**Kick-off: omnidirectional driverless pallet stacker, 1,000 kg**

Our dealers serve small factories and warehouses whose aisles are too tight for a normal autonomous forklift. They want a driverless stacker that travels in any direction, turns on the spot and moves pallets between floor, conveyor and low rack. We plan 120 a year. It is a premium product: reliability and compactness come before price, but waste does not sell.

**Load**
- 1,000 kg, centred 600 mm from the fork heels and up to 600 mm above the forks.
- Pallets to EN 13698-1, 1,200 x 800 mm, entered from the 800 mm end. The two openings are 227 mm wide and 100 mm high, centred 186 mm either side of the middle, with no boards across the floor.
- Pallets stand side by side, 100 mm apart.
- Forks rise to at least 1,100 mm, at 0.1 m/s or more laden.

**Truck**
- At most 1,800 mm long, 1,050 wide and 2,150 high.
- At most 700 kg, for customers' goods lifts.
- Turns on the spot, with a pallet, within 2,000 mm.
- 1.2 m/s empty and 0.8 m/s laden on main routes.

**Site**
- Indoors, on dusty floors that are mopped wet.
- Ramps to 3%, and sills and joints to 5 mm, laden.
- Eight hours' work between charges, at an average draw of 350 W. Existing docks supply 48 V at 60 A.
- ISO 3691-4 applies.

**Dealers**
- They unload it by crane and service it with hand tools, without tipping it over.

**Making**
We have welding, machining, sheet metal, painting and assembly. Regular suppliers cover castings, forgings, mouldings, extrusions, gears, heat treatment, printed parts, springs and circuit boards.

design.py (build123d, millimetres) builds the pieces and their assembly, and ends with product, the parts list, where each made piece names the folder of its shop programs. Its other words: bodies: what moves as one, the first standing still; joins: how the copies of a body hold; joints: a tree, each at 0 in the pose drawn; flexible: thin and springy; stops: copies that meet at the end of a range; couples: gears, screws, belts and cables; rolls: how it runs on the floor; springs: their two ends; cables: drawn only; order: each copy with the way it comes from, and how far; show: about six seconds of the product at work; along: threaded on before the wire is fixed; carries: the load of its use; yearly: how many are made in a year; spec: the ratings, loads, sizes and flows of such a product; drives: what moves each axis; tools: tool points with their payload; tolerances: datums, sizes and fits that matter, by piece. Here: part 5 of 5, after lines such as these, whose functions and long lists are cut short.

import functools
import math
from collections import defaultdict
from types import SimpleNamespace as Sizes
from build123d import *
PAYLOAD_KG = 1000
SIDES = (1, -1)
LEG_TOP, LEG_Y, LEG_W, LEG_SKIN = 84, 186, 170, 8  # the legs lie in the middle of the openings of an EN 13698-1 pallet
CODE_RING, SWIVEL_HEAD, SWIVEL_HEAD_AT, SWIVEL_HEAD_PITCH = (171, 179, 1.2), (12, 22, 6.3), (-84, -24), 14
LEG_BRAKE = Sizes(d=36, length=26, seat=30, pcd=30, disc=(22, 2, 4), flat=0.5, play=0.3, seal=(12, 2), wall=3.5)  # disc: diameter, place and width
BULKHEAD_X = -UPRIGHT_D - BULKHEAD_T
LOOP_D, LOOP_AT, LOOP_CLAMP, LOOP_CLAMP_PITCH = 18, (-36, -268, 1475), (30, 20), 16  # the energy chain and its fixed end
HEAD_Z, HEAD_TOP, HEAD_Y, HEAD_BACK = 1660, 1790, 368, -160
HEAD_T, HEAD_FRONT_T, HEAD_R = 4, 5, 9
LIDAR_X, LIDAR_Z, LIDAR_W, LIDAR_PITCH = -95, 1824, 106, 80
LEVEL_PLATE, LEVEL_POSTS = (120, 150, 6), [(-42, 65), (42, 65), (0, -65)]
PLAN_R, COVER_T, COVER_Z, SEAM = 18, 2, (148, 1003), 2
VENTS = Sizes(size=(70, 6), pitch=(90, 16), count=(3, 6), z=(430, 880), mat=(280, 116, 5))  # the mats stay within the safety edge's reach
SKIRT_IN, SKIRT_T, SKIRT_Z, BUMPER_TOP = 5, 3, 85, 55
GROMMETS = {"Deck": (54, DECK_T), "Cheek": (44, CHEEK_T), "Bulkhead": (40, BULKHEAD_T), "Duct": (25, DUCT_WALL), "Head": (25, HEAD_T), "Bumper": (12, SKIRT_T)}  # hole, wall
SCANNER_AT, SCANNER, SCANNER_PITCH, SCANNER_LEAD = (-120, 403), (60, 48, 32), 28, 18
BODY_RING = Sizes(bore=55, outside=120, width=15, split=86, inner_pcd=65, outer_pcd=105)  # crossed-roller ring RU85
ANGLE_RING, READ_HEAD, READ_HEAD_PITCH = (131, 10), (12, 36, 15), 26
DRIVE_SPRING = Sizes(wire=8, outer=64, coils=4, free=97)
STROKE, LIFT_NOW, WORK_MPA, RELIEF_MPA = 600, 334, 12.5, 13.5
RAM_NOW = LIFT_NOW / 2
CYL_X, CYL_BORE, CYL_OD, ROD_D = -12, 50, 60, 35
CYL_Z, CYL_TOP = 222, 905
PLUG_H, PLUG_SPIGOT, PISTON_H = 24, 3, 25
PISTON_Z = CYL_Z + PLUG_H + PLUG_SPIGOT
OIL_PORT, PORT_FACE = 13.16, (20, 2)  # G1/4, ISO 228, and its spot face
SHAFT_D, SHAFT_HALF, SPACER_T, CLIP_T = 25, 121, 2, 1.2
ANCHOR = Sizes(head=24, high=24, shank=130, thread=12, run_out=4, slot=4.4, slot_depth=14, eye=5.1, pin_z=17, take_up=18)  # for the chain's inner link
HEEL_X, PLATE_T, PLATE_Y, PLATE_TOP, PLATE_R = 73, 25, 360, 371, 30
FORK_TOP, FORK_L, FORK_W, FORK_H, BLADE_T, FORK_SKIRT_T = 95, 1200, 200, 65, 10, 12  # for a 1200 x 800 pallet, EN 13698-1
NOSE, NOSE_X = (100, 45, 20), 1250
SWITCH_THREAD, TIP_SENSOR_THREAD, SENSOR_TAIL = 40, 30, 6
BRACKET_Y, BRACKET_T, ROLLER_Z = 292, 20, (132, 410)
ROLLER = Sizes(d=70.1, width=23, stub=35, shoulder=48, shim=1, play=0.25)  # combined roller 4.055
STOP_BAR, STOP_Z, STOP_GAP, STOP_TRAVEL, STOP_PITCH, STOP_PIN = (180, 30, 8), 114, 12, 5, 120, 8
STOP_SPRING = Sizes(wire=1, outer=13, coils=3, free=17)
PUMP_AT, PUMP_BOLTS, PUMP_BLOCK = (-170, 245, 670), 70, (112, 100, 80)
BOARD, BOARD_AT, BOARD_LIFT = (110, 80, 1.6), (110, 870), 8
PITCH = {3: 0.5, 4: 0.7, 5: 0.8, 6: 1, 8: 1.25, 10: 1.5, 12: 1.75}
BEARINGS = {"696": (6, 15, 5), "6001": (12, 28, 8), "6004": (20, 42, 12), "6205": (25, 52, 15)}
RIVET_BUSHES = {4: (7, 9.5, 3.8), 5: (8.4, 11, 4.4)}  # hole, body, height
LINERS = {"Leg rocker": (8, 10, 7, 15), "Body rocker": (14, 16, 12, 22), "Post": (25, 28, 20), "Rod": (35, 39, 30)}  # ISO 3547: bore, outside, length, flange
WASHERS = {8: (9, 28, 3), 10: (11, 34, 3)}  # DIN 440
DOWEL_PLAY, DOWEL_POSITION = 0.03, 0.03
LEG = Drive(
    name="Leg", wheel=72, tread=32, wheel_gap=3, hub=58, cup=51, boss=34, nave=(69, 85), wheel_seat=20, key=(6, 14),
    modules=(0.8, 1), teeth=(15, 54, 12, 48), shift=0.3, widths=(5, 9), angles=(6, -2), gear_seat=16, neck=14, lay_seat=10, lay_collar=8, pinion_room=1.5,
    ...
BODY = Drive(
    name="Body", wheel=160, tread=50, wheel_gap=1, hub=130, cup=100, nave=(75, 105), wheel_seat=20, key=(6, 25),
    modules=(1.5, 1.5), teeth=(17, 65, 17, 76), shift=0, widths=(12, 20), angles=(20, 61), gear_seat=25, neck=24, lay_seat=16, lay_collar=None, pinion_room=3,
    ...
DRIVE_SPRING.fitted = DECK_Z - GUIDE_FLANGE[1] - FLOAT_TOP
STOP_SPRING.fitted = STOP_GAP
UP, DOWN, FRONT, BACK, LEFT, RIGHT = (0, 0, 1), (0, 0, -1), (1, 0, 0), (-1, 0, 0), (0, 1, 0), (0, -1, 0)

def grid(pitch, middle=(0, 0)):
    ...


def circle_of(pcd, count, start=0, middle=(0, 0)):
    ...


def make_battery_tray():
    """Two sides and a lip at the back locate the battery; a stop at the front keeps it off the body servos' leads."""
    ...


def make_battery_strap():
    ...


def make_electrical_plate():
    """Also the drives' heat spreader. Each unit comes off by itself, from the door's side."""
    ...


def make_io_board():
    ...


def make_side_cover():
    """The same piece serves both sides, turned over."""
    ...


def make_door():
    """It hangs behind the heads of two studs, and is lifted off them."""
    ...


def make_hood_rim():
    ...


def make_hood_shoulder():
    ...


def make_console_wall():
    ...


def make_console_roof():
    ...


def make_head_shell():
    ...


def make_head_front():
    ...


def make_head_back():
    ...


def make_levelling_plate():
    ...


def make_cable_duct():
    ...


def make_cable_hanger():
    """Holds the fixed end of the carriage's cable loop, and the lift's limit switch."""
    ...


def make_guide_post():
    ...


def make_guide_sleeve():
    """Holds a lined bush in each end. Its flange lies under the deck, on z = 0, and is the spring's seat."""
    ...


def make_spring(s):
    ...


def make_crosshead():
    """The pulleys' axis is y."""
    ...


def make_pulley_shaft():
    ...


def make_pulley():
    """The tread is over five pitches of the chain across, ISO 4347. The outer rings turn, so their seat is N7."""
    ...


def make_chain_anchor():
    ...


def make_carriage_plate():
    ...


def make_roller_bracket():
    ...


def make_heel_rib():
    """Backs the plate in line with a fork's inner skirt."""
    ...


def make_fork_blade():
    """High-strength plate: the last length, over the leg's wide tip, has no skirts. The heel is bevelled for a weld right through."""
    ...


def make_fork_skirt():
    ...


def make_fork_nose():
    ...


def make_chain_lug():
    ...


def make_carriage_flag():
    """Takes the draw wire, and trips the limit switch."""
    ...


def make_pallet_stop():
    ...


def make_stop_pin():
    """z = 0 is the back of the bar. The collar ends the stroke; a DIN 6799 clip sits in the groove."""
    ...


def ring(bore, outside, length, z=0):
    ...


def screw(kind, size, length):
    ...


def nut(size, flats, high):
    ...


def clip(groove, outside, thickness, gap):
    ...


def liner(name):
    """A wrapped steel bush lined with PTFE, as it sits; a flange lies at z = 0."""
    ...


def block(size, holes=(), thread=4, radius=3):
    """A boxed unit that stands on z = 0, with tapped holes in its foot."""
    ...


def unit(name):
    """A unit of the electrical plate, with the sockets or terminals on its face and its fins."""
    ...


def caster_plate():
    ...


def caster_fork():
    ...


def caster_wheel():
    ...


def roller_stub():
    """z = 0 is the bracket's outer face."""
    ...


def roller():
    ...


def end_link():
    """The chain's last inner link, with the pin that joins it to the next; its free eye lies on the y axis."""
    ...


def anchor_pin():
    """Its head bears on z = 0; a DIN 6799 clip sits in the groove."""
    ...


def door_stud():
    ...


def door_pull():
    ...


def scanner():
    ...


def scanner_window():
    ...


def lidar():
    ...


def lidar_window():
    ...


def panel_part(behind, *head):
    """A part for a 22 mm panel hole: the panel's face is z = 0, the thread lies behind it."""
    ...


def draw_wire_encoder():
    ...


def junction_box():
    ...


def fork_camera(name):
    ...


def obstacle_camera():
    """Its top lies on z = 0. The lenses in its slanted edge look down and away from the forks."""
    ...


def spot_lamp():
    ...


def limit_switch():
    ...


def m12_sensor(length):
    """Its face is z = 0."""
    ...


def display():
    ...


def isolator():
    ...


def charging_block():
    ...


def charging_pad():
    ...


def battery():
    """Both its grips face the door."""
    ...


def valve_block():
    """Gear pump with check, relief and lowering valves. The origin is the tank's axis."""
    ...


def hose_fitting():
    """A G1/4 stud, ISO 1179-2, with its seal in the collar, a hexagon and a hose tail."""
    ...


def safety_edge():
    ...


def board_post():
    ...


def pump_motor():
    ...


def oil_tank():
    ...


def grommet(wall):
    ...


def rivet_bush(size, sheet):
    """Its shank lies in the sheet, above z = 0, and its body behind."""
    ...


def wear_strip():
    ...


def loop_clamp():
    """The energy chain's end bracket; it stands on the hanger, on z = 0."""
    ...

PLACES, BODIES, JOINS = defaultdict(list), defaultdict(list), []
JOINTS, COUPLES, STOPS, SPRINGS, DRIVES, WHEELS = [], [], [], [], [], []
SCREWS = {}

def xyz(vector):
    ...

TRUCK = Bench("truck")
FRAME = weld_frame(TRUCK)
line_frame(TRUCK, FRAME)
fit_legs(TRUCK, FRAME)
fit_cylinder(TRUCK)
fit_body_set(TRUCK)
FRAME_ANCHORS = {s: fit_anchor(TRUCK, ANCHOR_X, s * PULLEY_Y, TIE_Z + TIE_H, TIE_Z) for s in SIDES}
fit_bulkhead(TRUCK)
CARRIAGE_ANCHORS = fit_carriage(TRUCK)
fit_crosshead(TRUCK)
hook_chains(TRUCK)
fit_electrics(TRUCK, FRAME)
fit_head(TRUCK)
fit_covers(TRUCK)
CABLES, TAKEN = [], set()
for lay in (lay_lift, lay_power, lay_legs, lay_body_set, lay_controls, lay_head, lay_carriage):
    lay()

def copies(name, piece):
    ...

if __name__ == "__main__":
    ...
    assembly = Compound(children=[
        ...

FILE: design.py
        *copies("Cap screw M4x20, thread lock", screw("Cap", 4, 20)),  # Cap screw M4x20, thread lock
        *copies("Guide post", make_guide_post()),  # Guide post
        *copies("Countersunk screw M12x30, thread lock", screw("Countersunk", 12, 30)),  # Countersunk screw M12x30, thread lock
        *copies("Cap screw M5x30, thread lock", screw("Cap", 5, 30)),  # Cap screw M5x30, thread lock
        *copies("Drive spring", make_spring(DRIVE_SPRING)),  # Drive spring
        *copies("Guide sleeve", make_guide_sleeve()),  # Guide sleeve
        *copies("Post bush", liner("Post")),  # Post bush
        *copies("Cap screw M5x16, thread lock", screw("Cap", 5, 16)),  # Cap screw M5x16, thread lock
        *copies("Washer M10", ring(*WASHERS[10])),  # Washer M10
        *copies("Button screw M10x20, thread lock", screw("Button", 10, 20)),  # Button screw M10x20, thread lock
        *copies("Caster plate", caster_plate()),  # Caster plate
        *copies("Caster fork", caster_fork()),  # Caster fork
        *copies("Caster wheel", caster_wheel()),  # Caster wheel
        *copies("Chain anchor", make_chain_anchor()),  # Chain anchor
        *copies("Anchor nut", nut(12, 18, 10.8)),  # Anchor nut
        *copies("Lock nut", nut(12, 18, 6)),  # Lock nut
        *copies("Valve block", valve_block()),  # Valve block
        *copies("Pump motor", pump_motor()),  # Pump motor
        *copies("Oil tank", oil_tank()),  # Oil tank
        *copies("Cap screw M10x30, thread lock", screw("Cap", 10, 30)),  # Cap screw M10x30, thread lock
        *copies("Hose fitting", hose_fitting()),  # Hose fitting
        *copies("Wi-Fi client", unit("Wi-Fi client")),  # Wi-Fi client
        *copies("Speaker", unit("Speaker")),  # Speaker
        *copies("Carriage plate", make_carriage_plate()),  # Carriage plate
        *copies("Roller bracket", make_roller_bracket()),  # Roller bracket
        *copies("Heel rib", make_heel_rib()),  # Heel rib
        *copies("Chain lug", make_chain_lug()),  # Chain lug
        *copies("Fork blade", make_fork_blade()),  # Fork blade
        *copies("Fork skirt", make_fork_skirt()),  # Fork skirt
        *copies("Fork nose", make_fork_nose()),  # Fork nose
        *copies("Carriage flag", make_carriage_flag()),  # Carriage flag
        *copies("Wear strip", wear_strip()),  # Wear strip
        *copies("Roller stub", roller_stub()),  # Roller stub
        *copies("Mast roller", roller()),  # Mast roller
        *copies("Roller shim", ring(ROLLER.stub + 0.1, 45, ROLLER.shim)),  # Roller shim
        *copies("Roller washer", ring(11, 44, 3)),  # Roller washer
        *copies("Pallet switch", m12_sensor(SWITCH_THREAD)),  # Pallet switch
        *copies("Sensor nut", nut(12, 17, 4)),  # Sensor nut
        *copies("Fork tip sensor", m12_sensor(TIP_SENSOR_THREAD)),  # Fork tip sensor
        *copies("Pallet stop", make_pallet_stop()),  # Pallet stop
        *copies("Stop pin", make_stop_pin()),  # Stop pin
        *copies("Countersunk screw M4x16, thread lock", screw("Countersunk", 4, 16)),  # Countersunk screw M4x16, thread lock
        *copies("Stop spring", make_spring(STOP_SPRING)),  # Stop spring
        *copies("Stop clip", clip(6, 12, 0.7, 5.3)),  # Stop clip
        *copies("Pallet camera", fork_camera("Pallet camera")),  # Pallet camera
        *copies("Code camera", fork_camera("Code camera")),  # Code camera
        *copies("Junction box", junction_box()),  # Junction box
        *copies("Crosshead", make_crosshead()),  # Crosshead
        *copies("Pulley shaft", make_pulley_shaft()),  # Pulley shaft
        *copies("Set screw M8x12, thread lock", screw("Set", 8, 12)),  # Set screw M8x12, thread lock
        *copies("Pulley", make_pulley()),  # Pulley
        *copies("Spacer ring", ring(SHAFT_D + 0.1, 33, SPACER_T)),  # Spacer ring
        *copies("Circlip", clip(23.9, 31, CLIP_T, 4)),  # Circlip
        *copies("Set screw M8x8, thread lock", screw("Set", 8, 8)),  # Set screw M8x8, thread lock
        *copies("Chain end link", end_link()),  # Chain end link
        *copies("Anchor pin", anchor_pin()),  # Anchor pin
        *copies("Anchor clip", clip(4, 9, 0.7, 3.3)),  # Anchor clip
        *copies("Electrical plate", make_electrical_plate()),  # Electrical plate
        *copies("Pump controller", unit("Pump controller")),  # Pump controller
        *copies("Dual drive", unit("Dual drive")),  # Dual drive
        *copies("Pre-charge relay", unit("Pre-charge relay")),  # Pre-charge relay
        *copies("Main fuse", unit("Main fuse")),  # Main fuse
        *copies("Control fuse", unit("Control fuse")),  # Control fuse
        *copies("Distribution block", unit("Distribution block")),  # Distribution block
        *copies("Converter", unit("Converter")),  # Converter
        *copies("Safety controller", unit("Safety controller")),  # Safety controller
        *copies("Ethernet switch", unit("Ethernet switch")),  # Ethernet switch
        *copies("Navigation computer", unit("Navigation computer")),  # Navigation computer
        *copies("Motion controller", unit("Motion controller")),  # Motion controller
        *copies("Contactor", unit("Contactor")),  # Contactor
        *copies("Board post", board_post()),  # Board post
        *copies("IO board", make_io_board()),  # IO board
        *copies("Cap screw M3x6, thread lock", screw("Cap", 3, 6)),  # Cap screw M3x6, thread lock
        *copies("Button screw M6x12, thread lock", screw("Button", 6, 12)),  # Button screw M6x12, thread lock
        *copies("Draw-wire encoder", draw_wire_encoder()),  # Draw-wire encoder
        *copies("Corner scanner", scanner()),  # Corner scanner
        *copies("Corner scanner window", scanner_window()),  # Corner scanner window
        *copies("Charging block", charging_block()),  # Charging block
        *copies("Charging pad", charging_pad()),  # Charging pad
        *copies("Button screw M5x12, thread lock", screw("Button", 5, 12)),  # Button screw M5x12, thread lock
        *copies("Safety edge", safety_edge()),  # Safety edge
        *copies("Cable duct", make_cable_duct()),  # Cable duct
        *copies("Cable hanger", make_cable_hanger()),  # Cable hanger
        *copies("Duct grommet", grommet("Duct")),  # Duct grommet
        *copies("Loop clamp", loop_clamp()),  # Loop clamp
        *copies("Button screw M4x12, thread lock", screw("Button", 4, 12)),  # Button screw M4x12, thread lock
        *copies("Lift limit switch", limit_switch()),  # Lift limit switch
        *copies("Head shell", make_head_shell()),  # Head shell
        *copies("Head back", make_head_back()),  # Head back
        *copies("Head front", make_head_front()),  # Head front
        *copies("Levelling plate", make_levelling_plate()),  # Levelling plate
        *copies("Navigation lidar", lidar()),  # Navigation lidar
        *copies("Navigation lidar window", lidar_window()),  # Navigation lidar window
        *copies("Rivet bush M5 for 4 mm", rivet_bush(5, 4)),  # Rivet bush M5 for 4 mm
        *copies("Head grommet", grommet("Head")),  # Head grommet
        *copies("Lidar spacer", ring(5.3, 12, LIDAR_Z - LEVEL_PLATE[2] - HEAD_TOP)),  # Lidar spacer
        *copies("Cap screw M5x40, thread lock", screw("Cap", 5, 40)),  # Cap screw M5x40, thread lock
        *copies("Dome antenna", panel_part(14, (30, 0), (30, 50), (52, 56), (52, 100, 14), (0, 100))),  # Dome antenna
        *copies("Panel nut", ring(22, 28, 4)),  # Panel nut
        *copies("Obstacle camera", obstacle_camera()),  # Obstacle camera
        *copies("Spot lamp", spot_lamp()),  # Spot lamp
        *copies("Battery tray", make_battery_tray()),  # Battery tray
        *copies("Battery", battery()),  # Battery
        *copies("Battery strap", make_battery_strap()),  # Battery strap
        *copies("Side cover", make_side_cover()),  # Side cover
        *copies("Hood shoulder", make_hood_shoulder()),  # Hood shoulder
        *copies("Hood rim", make_hood_rim()),  # Hood rim
        *copies("Console wall", make_console_wall()),  # Console wall
        *copies("Console roof", make_console_roof()),  # Console roof
        *copies("Status lamp", panel_part(14, (34, 0), (34, 9, 4), (0, 9))),  # Status lamp
        *copies("Reset button", panel_part(14, (26, 0), (26, 4, 1), (17, 4), (17, 6), (0, 6))),  # Reset button
        *copies("Stop button", panel_part(34, (30, 0), (30, 6), (20, 6), (20, 11), (40, 11), (40, 26, 7), (0, 26))),  # Stop button
        *copies("Rivet bush M4 for 2 mm", rivet_bush(4, 2)),  # Rivet bush M4 for 2 mm
        *copies("Rod antenna", panel_part(12, (28, 0), (28, 6), (14, 12), (11, 92, 3), (0, 92))),  # Rod antenna
        *copies("Key switch", panel_part(30, (29, 0), (29, 10, 2), (0, 10))),  # Key switch
        *copies("Isolator", isolator()),  # Isolator
        *copies("Display", display()),  # Display
        *copies("Door stud", door_stud()),  # Door stud
        *copies("Door", make_door()),  # Door
        *copies("Door pull", door_pull()),  # Door pull
        *copies("Filter mat", block(VENTS.mat)),  # Filter mat
    ])

BLACK, ORANGE, STEEL, ZINC, PLASTIC = "#17181b paint", "#f2691e paint", "steel", "zinc steel", "black plastic"
S235, S355, DC01, C45, TOUGH, CASE, ALUMINIUM = ("mild steel S235", "structural steel S355", "steel DC01", "steel C45", "alloy steel 42CrMo4",
                                                 "case-hardening steel 16MnCr5", "aluminium 6061-T6")
HARD_PLATE, STRONG_ALUMINIUM = "wear steel 450 HB", "aluminium 7075-T6"


def made(material, finish, *names, **more):
    return {name: {"folder": name.lower().replace(" ", "_"), "material": material, "finish": finish, **more} for name in names}


def bought(name, finish=STEEL, material=STEEL, grams=None, threads=()):
    return {"bought": name, "finish": finish, "material": material, **({"grams": grams} if grams else {}), **({"threads": list(threads)} if threads else {})}


def thread(male, d, start, end, pitch=None):
    return {"male": male, "d": d, "pitch": pitch or PITCH[d], "from": xyz(start), "to": xyz(end)}


def tapped(points, d, start=0, end=14):
    return [thread(False, d, (*tuple(p)[:2], start), (*tuple(p)[:2], end)) for p in points]


def boxed(name, rating, finish, grams):
    return {name: bought(rating, finish, "plastic" if "plastic" in finish else "aluminium", grams)}


def in_panel(name, finish, grams, length):
    return bought(name, finish, "plastic", grams, [thread(True, 22, (0, 0, 0), (0, 0, -length), 1.5)])


def drive_pieces(d, servo_name, grams):
    name = d.name
    return {
        **made(ALUMINIUM, BLACK, f"{name} gear housing"),
        **made(STRONG_ALUMINIUM, BLACK, f"{name} rocker"),
        **made(CASE, STEEL, *[f"{name} {gear}" for gear in ("pinion", "lay shaft", "lay gear", "wheel gear")]),
        **made(TOUGH, STEEL, f"{name} axle"),
        **made(C45, "blackened steel", f"{name} hub"),
        f"{name} servo": bought(servo_name, "dark grey paint", STEEL, grams, tapped([p - d.motor for p in d.motor_screws], d.motor_screw[0], 0, -12)),
        f"{name} servo shaft": bought(servo_name),
        f"{name} tyre": bought(f"bond-on polyurethane tyre {d.wheel} x {d.hub} x {d.tread}, 95 Shore A", "#2b2b2b plastic", "polyurethane"),
        f"{name} key": bought(f"parallel key DIN 6885 A {d.key[0]} x {d.key[0]} x {d.key[1]}"),
    }


def dowel_tolerances(d):
    """The dowel holes are reamed in the set-up that bores the bearings' seats."""
    def holes(depth, sides):
        return {"features": [{"at": [s * x, y, s * (d.split + depth)], "size": "H7", "position": DOWEL_POSITION} for s in sides for x, y in d.dowels]}

    return {f"{d.name} gear housing": holes(2, [1]), f"{d.name} rocker": holes(-2, SIDES)}


POWER_UNIT = "hydraulic power unit 48 V 2 kW, 2.7 ml/rev, with check, relief and proportional lowering valves"
LEG_RING_NAME, BODY_RING_NAME = "thin-section four-point ball bearing J18008XP0, 180 x 196 x 8, sealed", "crossed roller bearing RU85, sealed"
CASTER, COMBINED_ROLLER = "swivel caster 100 x 36, polyurethane, 350 kg", "combined roller bearing 4.055, ordered with a long, tapped stub in place of the weld-in one"
SCANNER_NAME, LIDAR_NAME = "safety laser scanner 270 deg 24 V 4 W", "navigation lidar 360 deg 24 V 10 W"
BRAKE_NAME = "spring-applied brake 24 V 0.6 N m, enclosed, for a 6 mm shaft with a flat"
CHARGER = "charging contact block, 2 poles 60 A"
SWIVEL_ENCODER, RING_ENCODER = (f"absolute magnetic ring encoder {d} mm 5 V, two channels" for d in (CODE_RING[1], ANGLE_RING[0]))
PORT_THREAD = [thread(True, OIL_PORT, (0, 0, 0), (0, 0, -10), 1.337)]
PUMP_FACE = Vector(BULKHEAD_X - PUMP_AT[0], 0, PUMP_BLOCK[2] / 2)

product = {
    "name": "Omnidirectional driverless pallet stacker, autonomous forklift robot",
    "yearly": 120,
    "pieces": {
        **made(S355, BLACK, "Base plate", "Leg root", "Leg bar", "Leg floor", "Leg top", "Leg lid", "Tip housing", "Tip cap", "Left upright", "Right upright", "Bulkhead", "Top tie", "Cross tie",
               "Cylinder shelf", "Shelf rib", "Cylinder stay", "Cylinder clamp", "Cheek", "Wing", "Deck", "Cylinder base", "Cylinder flange", "Cylinder tube", "Crosshead",
               "Roller bracket", "Chain lug", "Carriage flag", "Fork skirt", "Pallet stop", "Floating plate", "Anchor block"),
        **made(HARD_PLATE, BLACK, "Fork blade"),
        **made(STRONG_ALUMINIUM, BLACK, "Body turret"),
        **made("PA12", PLASTIC, "Cable tray"),
        **made(S355, BLACK, "Carriage plate", threads=[thread(False, 12, (s * LEG_Y, STOP_Z, 0), (s * LEG_Y, STOP_Z, PLATE_T), 1) for s in SIDES]),
        **made(S355, BLACK, "Fork nose", threads=[thread(False, 12, (0, -NOSE[1] / 2, 0), (0, -NOSE[1] / 2, NOSE[2]), 1)]),
        **made(S235, BLACK, "Cover rib", "Bumper band", "Foot cheek", "Skirt", "Channel cover", "Battery rail", "Battery tray", "Battery strap", "Cable duct", "Cable hanger",
               "Head shell", "Head front", "Head back", "Hood shoulder", "Console roof"),
        **made(DC01, BLACK, "Hood rim", "Console wall"),
        **made(DC01, ORANGE, "Side cover", "Door"),
        **made("aluminium 5052-H32", "aluminium", "Electrical plate"),
        **made("aluminium 5052-H32", BLACK, "Levelling plate"),
        **made(C45, "blackened steel", "Guide sleeve", "Ring spigot", "Pulley"),
        **made(TOUGH, "blackened steel", "Leg turret"),
        **made(C45, ZINC, "Stop pin"),
        **made(C45, STEEL, "Piston", threads=[thread(True, 12, (0, 0, PISTON_H + 20), (0, 0, PISTON_H + 4))]),
        **made("hardened shaft steel", "chrome", "Piston rod", threads=[thread(False, 12, (0, 0, 0), (0, 0, 24))]),
        **made(TOUGH, STEEL, "Guide post", "Pulley shaft"),
        **made(TOUGH, ZINC, "Chain anchor", threads=[thread(True, ANCHOR.thread, (0, 0, -ANCHOR.shank), (0, 0, -ANCHOR.run_out))]),
        **made("cast iron", "cast iron", "Gland"),
        **made("spring steel", "blackened steel", "Drive spring"),
        **made("stainless steel 304", "stainless steel", "Stop spring"),
        **made("FR4", "green", "IO board"),
        **drive_pieces(LEG, "brushless servo motor 48 V 210 W 0.5 N m 4000 rpm, 6000 at most, 52 mm frame, with encoder", 850),
        **drive_pieces(BODY, "brushless servo motor 48 V 750 W 2.39 N m 3000 rpm with encoder and 3.2 N m spring-applied brake", 3100),
        **made(S355, BLACK, "Heel rib"),
        **made("PA12", PLASTIC, "Cable drum", "Lead clamp"),
        **made(S235, BLACK, "Lead bracket"),
        "Leg brake": bought(BRAKE_NAME, "blackened steel", STEEL, 160),
        "Leg brake disc": bought(BRAKE_NAME),
        "Leg lip seal": bought(f"rotary lip seal {LEG.motor_shaft} x {LEG_BRAKE.seal[0]} x {LEG_BRAKE.seal[1]}", "black rubber", "rubber NBR"),
        "Body lip seal": bought(f"rotary lip seal {BEARINGS[BODY.outer][0]} x {BODY.seal[0]} x {BODY.seal[1]}", "black rubber", "rubber NBR"),
        "Hub spacer": bought("spacer ring 20 x 26 x 3, hardened and ground"),
        **{f"{name} bush": bought(f"{'flanged ' * (len(size) > 3)}plain bearing bush ISO 3547 {size[0]} x {size[1]} x {size[2]}, steel lined with PTFE") for name, size in LINERS.items()},
        **{piece: {"bought": standard} for piece, standard in SCREWS.items()},
        **{f"Bearing {name} {part} ring": {"bought": f"BEARING {name}"} for name in BEARINGS for part in ("inner", "outer")},  # all with two rubbing seals, 2RS
        **{f"Dowel {size}": {"bought": f"ISO2338 {size}"} for size in ("4x10", "6x16")},
        **{f"Hardened dowel {size}": bought(f"hardened dowel pin DIN 6325 {size}") for size in ("8x16", "14x36")},
        "Hardened dowel 10x26": bought("hardened dowel pin ISO 8734 10x26"),
        "Chain end link": bought("inner end link of the leaf chain BL 444", "blackened steel"),
        "Anchor pin": bought("hardened anchor pin 5.08 for leaf chain BL 444, with head and groove"),
        "Anchor clip": {"bought": "DIN6799 4"},
        "Breather": bought("sintered bronze breather M5", "bronze", "brass", threads=[thread(True, 5, (0, 0, 0), (0, 0, -5))]),
        "Door stud": bought("shoulder screw DIN 923 M5 x 3", ZINC, threads=[thread(True, 5, (0, 0, 0), (0, 0, -7))]),
        "Door pull": bought("recessed pull 90 x 32, screwed from the front", PLASTIC, "plastic"),
        "Filter mat": bought("washable filter mat 280 x 116 x 5, with self-adhesive hook tape round its rim", "dark grey plastic", "polyurethane", 10),
        **{f"Rivet bush M{size} for {sheet} mm": bought(f"rivet bush M{size} for {sheet} mm sheet", ZINC, threads=[thread(False, size, (0, 0, sheet), (0, 0, -RIVET_BUSHES[size][2]))])
           for size, sheet in ((4, COVER_T), (5, SKIRT_T), (5, HEAD_T))},
        **{f"{wall} grommet": bought(f"grommet for a {hole} mm hole in {t} mm", "black rubber", "rubber EPDM") for wall, (hole, t) in GROMMETS.items()},
        "Wear strip": bought("self-adhesive polyurethane wear strip 20 x 1, 95 Shore A, cut from the roll", PLASTIC, "polyurethane"),
        "Loop clamp": bought("energy chain end bracket with strain relief", PLASTIC, "plastic", threads=tapped([(s * LOOP_CLAMP_PITCH / 2, 0) for s in SIDES], 4)),
        "Lock nut": {"bought": "ISO4035 M12"},
        "Anchor nut": {"bought": "ISO4032 M12"},
        "Stop clip": {"bought": "DIN6799 6"},
        "Circlip": {**bought("circlip DIN 471 25 x 1.2", "blackened steel", "spring steel"), "flexible": True},
        "Washer M8": bought("washer DIN 440 M8", ZINC),
        "Washer M10": bought("washer DIN 440 M10", ZINC),
        "Roller washer": bought("wide washer 11 x 44 x 3", ZINC),
        "Roller shim": bought("shim DIN 988 35 x 45, chosen to fit from 0.1 to 2"),
        "Sensor nut": bought("sensor lock nut M12 x 1", "nickel", "brass", threads=[thread(False, 12, (0, 0, 0), (0, 0, 4), 1)]),
        "Spacer ring": bought("support ring 25 x 33 x 2"),
        "Lidar spacer": bought("spacer sleeve 12 x 5.3 x 28", "aluminium", "aluminium"),
        "Board post": bought("hexagon stand-off M3 x 8, male and female", "brass", "brass", threads=[thread(True, 3, (0, 0, 0), (0, 0, -5)), thread(False, 3, (0, 0, BOARD_LIFT), (0, 0, 1))]),
        "Panel nut": bought("panel nut M22 x 1.5", PLASTIC, "plastic", threads=[thread(False, 22, (0, 0, 0), (0, 0, 4), 1.5)]),
        "Leg ring inner race": bought(LEG_RING_NAME),
        "Leg ring outer race": bought(LEG_RING_NAME),
        "Body ring inner race": bought(BODY_RING_NAME, threads=tapped(circle_of(BODY_RING.inner_pcd, 8), 5, 0, BODY_RING.width)),
        "Body ring outer race": bought(BODY_RING_NAME),
        "Leg code ring": bought("magnetic code ring 179 x 171 x 1.2, self-adhesive, for a steel hub", "dark grey plastic", STEEL, 12),
        "Leg read head": bought(SWIVEL_ENCODER, PLASTIC, "plastic", 6, tapped([(0, s * SWIVEL_HEAD_PITCH / 2) for s in SIDES], 3, 0, SWIVEL_HEAD[2])),
        "Angle ring": bought("magnetic code ring 131 x 121 x 10", "dark grey plastic", STEEL, 120),
        "Angle read head": bought(RING_ENCODER, "aluminium", "aluminium", 20, tapped([(0, s * READ_HEAD_PITCH / 2) for s in SIDES], 4)),
        "Caster plate": bought(CASTER, ZINC),
        "Caster fork": bought(CASTER, ZINC),
        "Caster wheel": bought(CASTER, "#2b2b2b plastic", "polyurethane", 800),
        "Roller stub": bought(COMBINED_ROLLER, threads=tapped([(0, 0)], 10, 0.5 - BRACKET_T, 22.5 - BRACKET_T)),
        "Mast roller": bought(COMBINED_ROLLER),
        "Piston seal": bought("hydraulic piston seal 50 x 40 x 6", "#2a5fa8 rubber", "rubber NBR"),
        "Guide band": {**bought("split piston guide band 50 x 47 x 10", "#6b4a2b plastic", "PTFE"), "flexible": True},
        "Wiper": bought("rod wiper 35 x 45 x 7", "black rubber", "rubber NBR"),
        "Hose burst valve": bought("hose burst valve G1/4 with hose tail", ZINC, threads=PORT_THREAD),
        "Hose fitting": bought("hose fitting G1/4", ZINC, threads=PORT_THREAD),
        "Valve block": bought(POWER_UNIT, "aluminium", "aluminium", 3800, [thread(False, OIL_PORT, PUMP_FACE, PUMP_FACE - Vector(14, 0), 1.337)]
                              + [thread(False, 10, PUMP_FACE + Vector(0, s * PUMP_BOLTS / 2), PUMP_FACE + Vector(-20, s * PUMP_BOLTS / 2)) for s in SIDES]),
        "Pump motor": bought(POWER_UNIT, "black paint", STEEL, 9000),
        "Oil tank": bought(POWER_UNIT, "white plastic", "HDPE", 2800),
        "Hoist ring": bought("weld-on swivel hoist ring, 630 kg", ORANGE, S355),
        "Battery": bought("lithium iron phosphate battery 48 V 75 Ah with protection board and thermistors", "dark grey paint", STEEL, 45000),
        "Charging block": bought(CHARGER, PLASTIC, "plastic"),
        "Charging pad": bought(CHARGER, "copper", "copper"),
        **boxed("Dual drive", "dual servo drive 48 V, 50 A a channel, CAN, safe torque off, safe speed, 2 brake outputs", "dark grey paint", 1100),
        **boxed("Leg drive", "dual servo drive 48 V, 25 A a channel, IP65, CAN, safe torque off, safe speed, 2 brake outputs", "dark grey paint", 750),
        **boxed("Pre-charge relay", "pre-charge relay 48 V 10 A with 22 ohm 50 W resistor, coil 24 V", PLASTIC, 120),
        **boxed("Pump controller", "pump motor controller 48 V 100 A, CAN", PLASTIC, 1100),
        **boxed("Contactor", "contactor 48 V 150 A, coil 24 V, with mirror contact", PLASTIC, 450),
        **boxed("Main fuse", "fuse 125 A 80 V in its holder", PLASTIC, 120),
        **boxed("Control fuse", "fuse 10 A 80 V in its holder", PLASTIC, 50),
        **boxed("Distribution block", "fused distribution block, 2 poles 150 A", "grey plastic", 350),
        **boxed("Converter", "DC-DC converter 48 V to 24 V 10 A", "aluminium", 700),
        **boxed("Safety controller", "safety controller 24 V, two channels, with relay outputs and CANopen Safety", "yellow plastic", 450),
        **boxed("Ethernet switch", "Ethernet switch 8 ports, with 24 V on its leads", "dark grey paint", 350),
        **boxed("Navigation computer", "fanless navigation computer 24 V 35 W", "aluminium", 1400),
        **boxed("Motion controller", "motion controller 24 V, CAN and Ethernet", "dark grey paint", 450),
        **boxed("Wi-Fi client", "Wi-Fi client 24 V with two outside antennas", "dark grey paint", 400),
        **boxed("Speaker", "voice sounder 24 V 5 W", PLASTIC, 200),
        "Corner scanner": bought(SCANNER_NAME, "#6f9bd6 paint", "aluminium", 200, tapped([(s * SCANNER_PITCH / 2, 0) for s in SIDES], 4, 0, -10)),
        "Corner scanner window": bought(SCANNER_NAME, PLASTIC, "PC", 50),
        "Navigation lidar": bought(LIDAR_NAME, "#4fbf9f paint", "aluminium", 600, tapped(grid((LIDAR_PITCH, LIDAR_PITCH)), 5)),
        "Navigation lidar window": bought(LIDAR_NAME, "#b3203f plastic", "PC", 200),
        "Obstacle camera": bought("3D obstacle camera 24 V 5 W", "grey paint", "aluminium", 300),
        "Pallet camera": bought("3D pallet camera 24 V 4 W", PLASTIC, "aluminium", 110),
        "Code camera": bought("code reading camera 24 V 3 W", PLASTIC, "aluminium", 70),
        "Junction box": bought("sensor junction box 24 V with Ethernet ports", PLASTIC, "plastic", 130),
        "Pallet switch": bought("inductive proximity switch M12 24 V, range 4 mm", "nickel", "brass", 25, [thread(True, 12, (0, 0, 0), (0, 0, -SWITCH_THREAD), 1)]),
        "Fork tip sensor": bought("photoelectric sensor M12 24 V", "nickel", "brass", 20, [thread(True, 12, (0, 0, 0), (0, 0, -TIP_SENSOR_THREAD), 1)]),
        "Lift limit switch": bought("inductive limit switch 24 V, range 15 mm", "#4f6fc0 plastic", "plastic", 90),
        "Draw-wire encoder": bought("absolute draw-wire encoder 2 m, 24 V, two channels, CANopen Safety", "#5b8bd0 plastic", "plastic", 450),
        "Safety edge": bought("pressure-sensitive safety edge 23 x 10", "#303033 rubber", "rubber EPDM"),
        "Spot lamp": bought("blue floor spot lamp 24 V 6 W", "black paint", "aluminium", 280),
        "Isolator": bought("battery isolator switch 48 V 150 A", PLASTIC, "plastic", 180),
        "Display": bought("touch display 5 inch 24 V", PLASTIC, "plastic", 250),
        "Stop button": in_panel("emergency stop button 22 mm, two contacts", "red plastic", 60, 34),
        "Reset button": in_panel("push button 22 mm 24 V", "stainless steel", 25, 14),
        "Status lamp": in_panel("status lamp 22 mm 24 V 1 W", "#9db8ff plastic", 20, 14),
        "Key switch": in_panel("key switch 22 mm 24 V", "stainless steel", 50, 30),
        "Dome antenna": in_panel("Wi-Fi dome antenna", "grey plastic", 60, 14),
        "Rod antenna": in_panel("Wi-Fi rod antenna", "dark grey plastic", 30, 12),
    },
    "bodies": BODIES,
    "joins": JOINS,
    "joints": JOINTS,
    "stops": STOPS,
    "couples": COUPLES,
    "springs": SPRINGS,
    # 48 V, 125 A: battery, main fuse, isolator, two contactors in series, distribution block.
    #   At a reset the first contactor closes, the pre-charge relay fills the drives' capacitors through 22 ohm (2.4 A) past the second, and then that closes.
    #   Charging, 60 A: pads, a third contactor, main fuse, battery. The motion controller closes it only at the dock, so the pads are dead otherwise.
    #   Pump controller 100 A: pump motor, 55 A.
    #   Dual drive on the plate, fused 63 A, 2 x 50 A: the body servos, 22 A and 50 A peak each, their encoders and 24 V brakes, the angle read head.
    #   Drive in each leg, fused 20 A, 2 x 25 A: two leg servos, 7 A and 21 A peak each, their encoders and, by the same ribbons, their 24 V brakes; the leg's read head.
    #   Converter: fed from the isolator through the 10 A control fuse, ahead of the contactors, so that the controls stay up in a stop.
    # 24 V, 10 A, from the converter: safety controller, navigation computer, motion controller, Ethernet switch, IO board, and the logic of the drive on the plate
    #   and of the pump controller; by way of the safety controller, the draw-wire encoder and the leg drives' logic. So no encoder loses its supply in a stop.
    #   Safety controller: in, two stop buttons, two reset buttons, two corner scanners, the safety edge, and by the safe bus each wheel's speed, the three steering
    #     angles and the forks' height; out, both main contactors, the pre-charge relay, the drives' torque-off, a relay in the lowering valve's lead, and slow-down
    #     and stop to the motion controller. It picks the scanners' fields by speed and direction, ISO 3691-4, and allows 1.5 m/s only body first, 1.0 m/s sideways,
    #     and 0.3 m/s forks first or with the forks over 300 high.
    #     A stop shuts the valve and orders a ramp with all six motors; then torque-off follows and all six brakes fall in. The stop buttons also drop the contactors.
    #   IO board: out, lowering valve 1.2 A, spot lamp, speaker, two status lamps; in, lift limit switch, key switch.
    #   Ethernet switch, with 24 V on its leads: lidar, obstacle camera, display, Wi-Fi client with its two antennas, and by the energy chain
    #     the junction box with both fork cameras, the pallet switches and the fork tip sensors.
    # CAN, with CANopen Safety: motion controller, IO board, drive on the plate, pump controller, safety controller, both leg drives, draw-wire encoder.
    "cables": CABLES,
    "drives": DRIVES,  # the wheels' peaks are what the drives' currents give; laden, a step of 5 takes a run-up of 0.3 m/s
    "tools": [{"on": "Fork blade-1", "at": [HEEL_X + FORK_L / 2, LEG_Y, FORK_TOP + LIFT_NOW], "payload_kg": PAYLOAD_KG}],
    "carries": [{"on": ["Fork blade-1", "Fork blade-2"], "newtons": round(9.81 * PAYLOAD_KG)}],
    "rolls": {"along": FRONT, "wheels": WHEELS},  # with its sets swivelled it runs in any direction and spins on the spot
    "order": TRUCK.steps,
    "show": [
        {"move": {"ram": -RAM_NOW}, "seconds": 0.8},
        {"move": {"roll": 600}, "seconds": 1.2},
        {"move": {"ram": STROKE - RAM_NOW}, "seconds": 2},
        {"move": {"roll": 0}, "seconds": 1.2},
        {"move": {"ram": 0, "body swivel": 90, "left leg swivel": 90, "right leg swivel": 90}, "seconds": 1.4},
        {"move": {"body swivel": 0, "left leg swivel": 0, "right leg swivel": 0}, "seconds": 0.8},
    ],
    "spec": {
        "size": [1600, 910, 1940], "grams": 609000, "volts": 48, "watts": 350, "run_hours": 8,
        "loads": [{"in": "Cylinder tube-1", "bar": 10 * RELIEF_MPA}],
        "flows": [{"of": "oil", "bar": 10 * RELIEF_MPA, "in": [CYL_X, CYL_OD / 2 + 15, CYL_Z + PLUG_H / 2], "out": [CYL_X, 0, PISTON_Z + RAM_NOW / 2], "bore": 5}],
    },
    "tolerances": {**dowel_tolerances(LEG), **dowel_tolerances(BODY)},
}
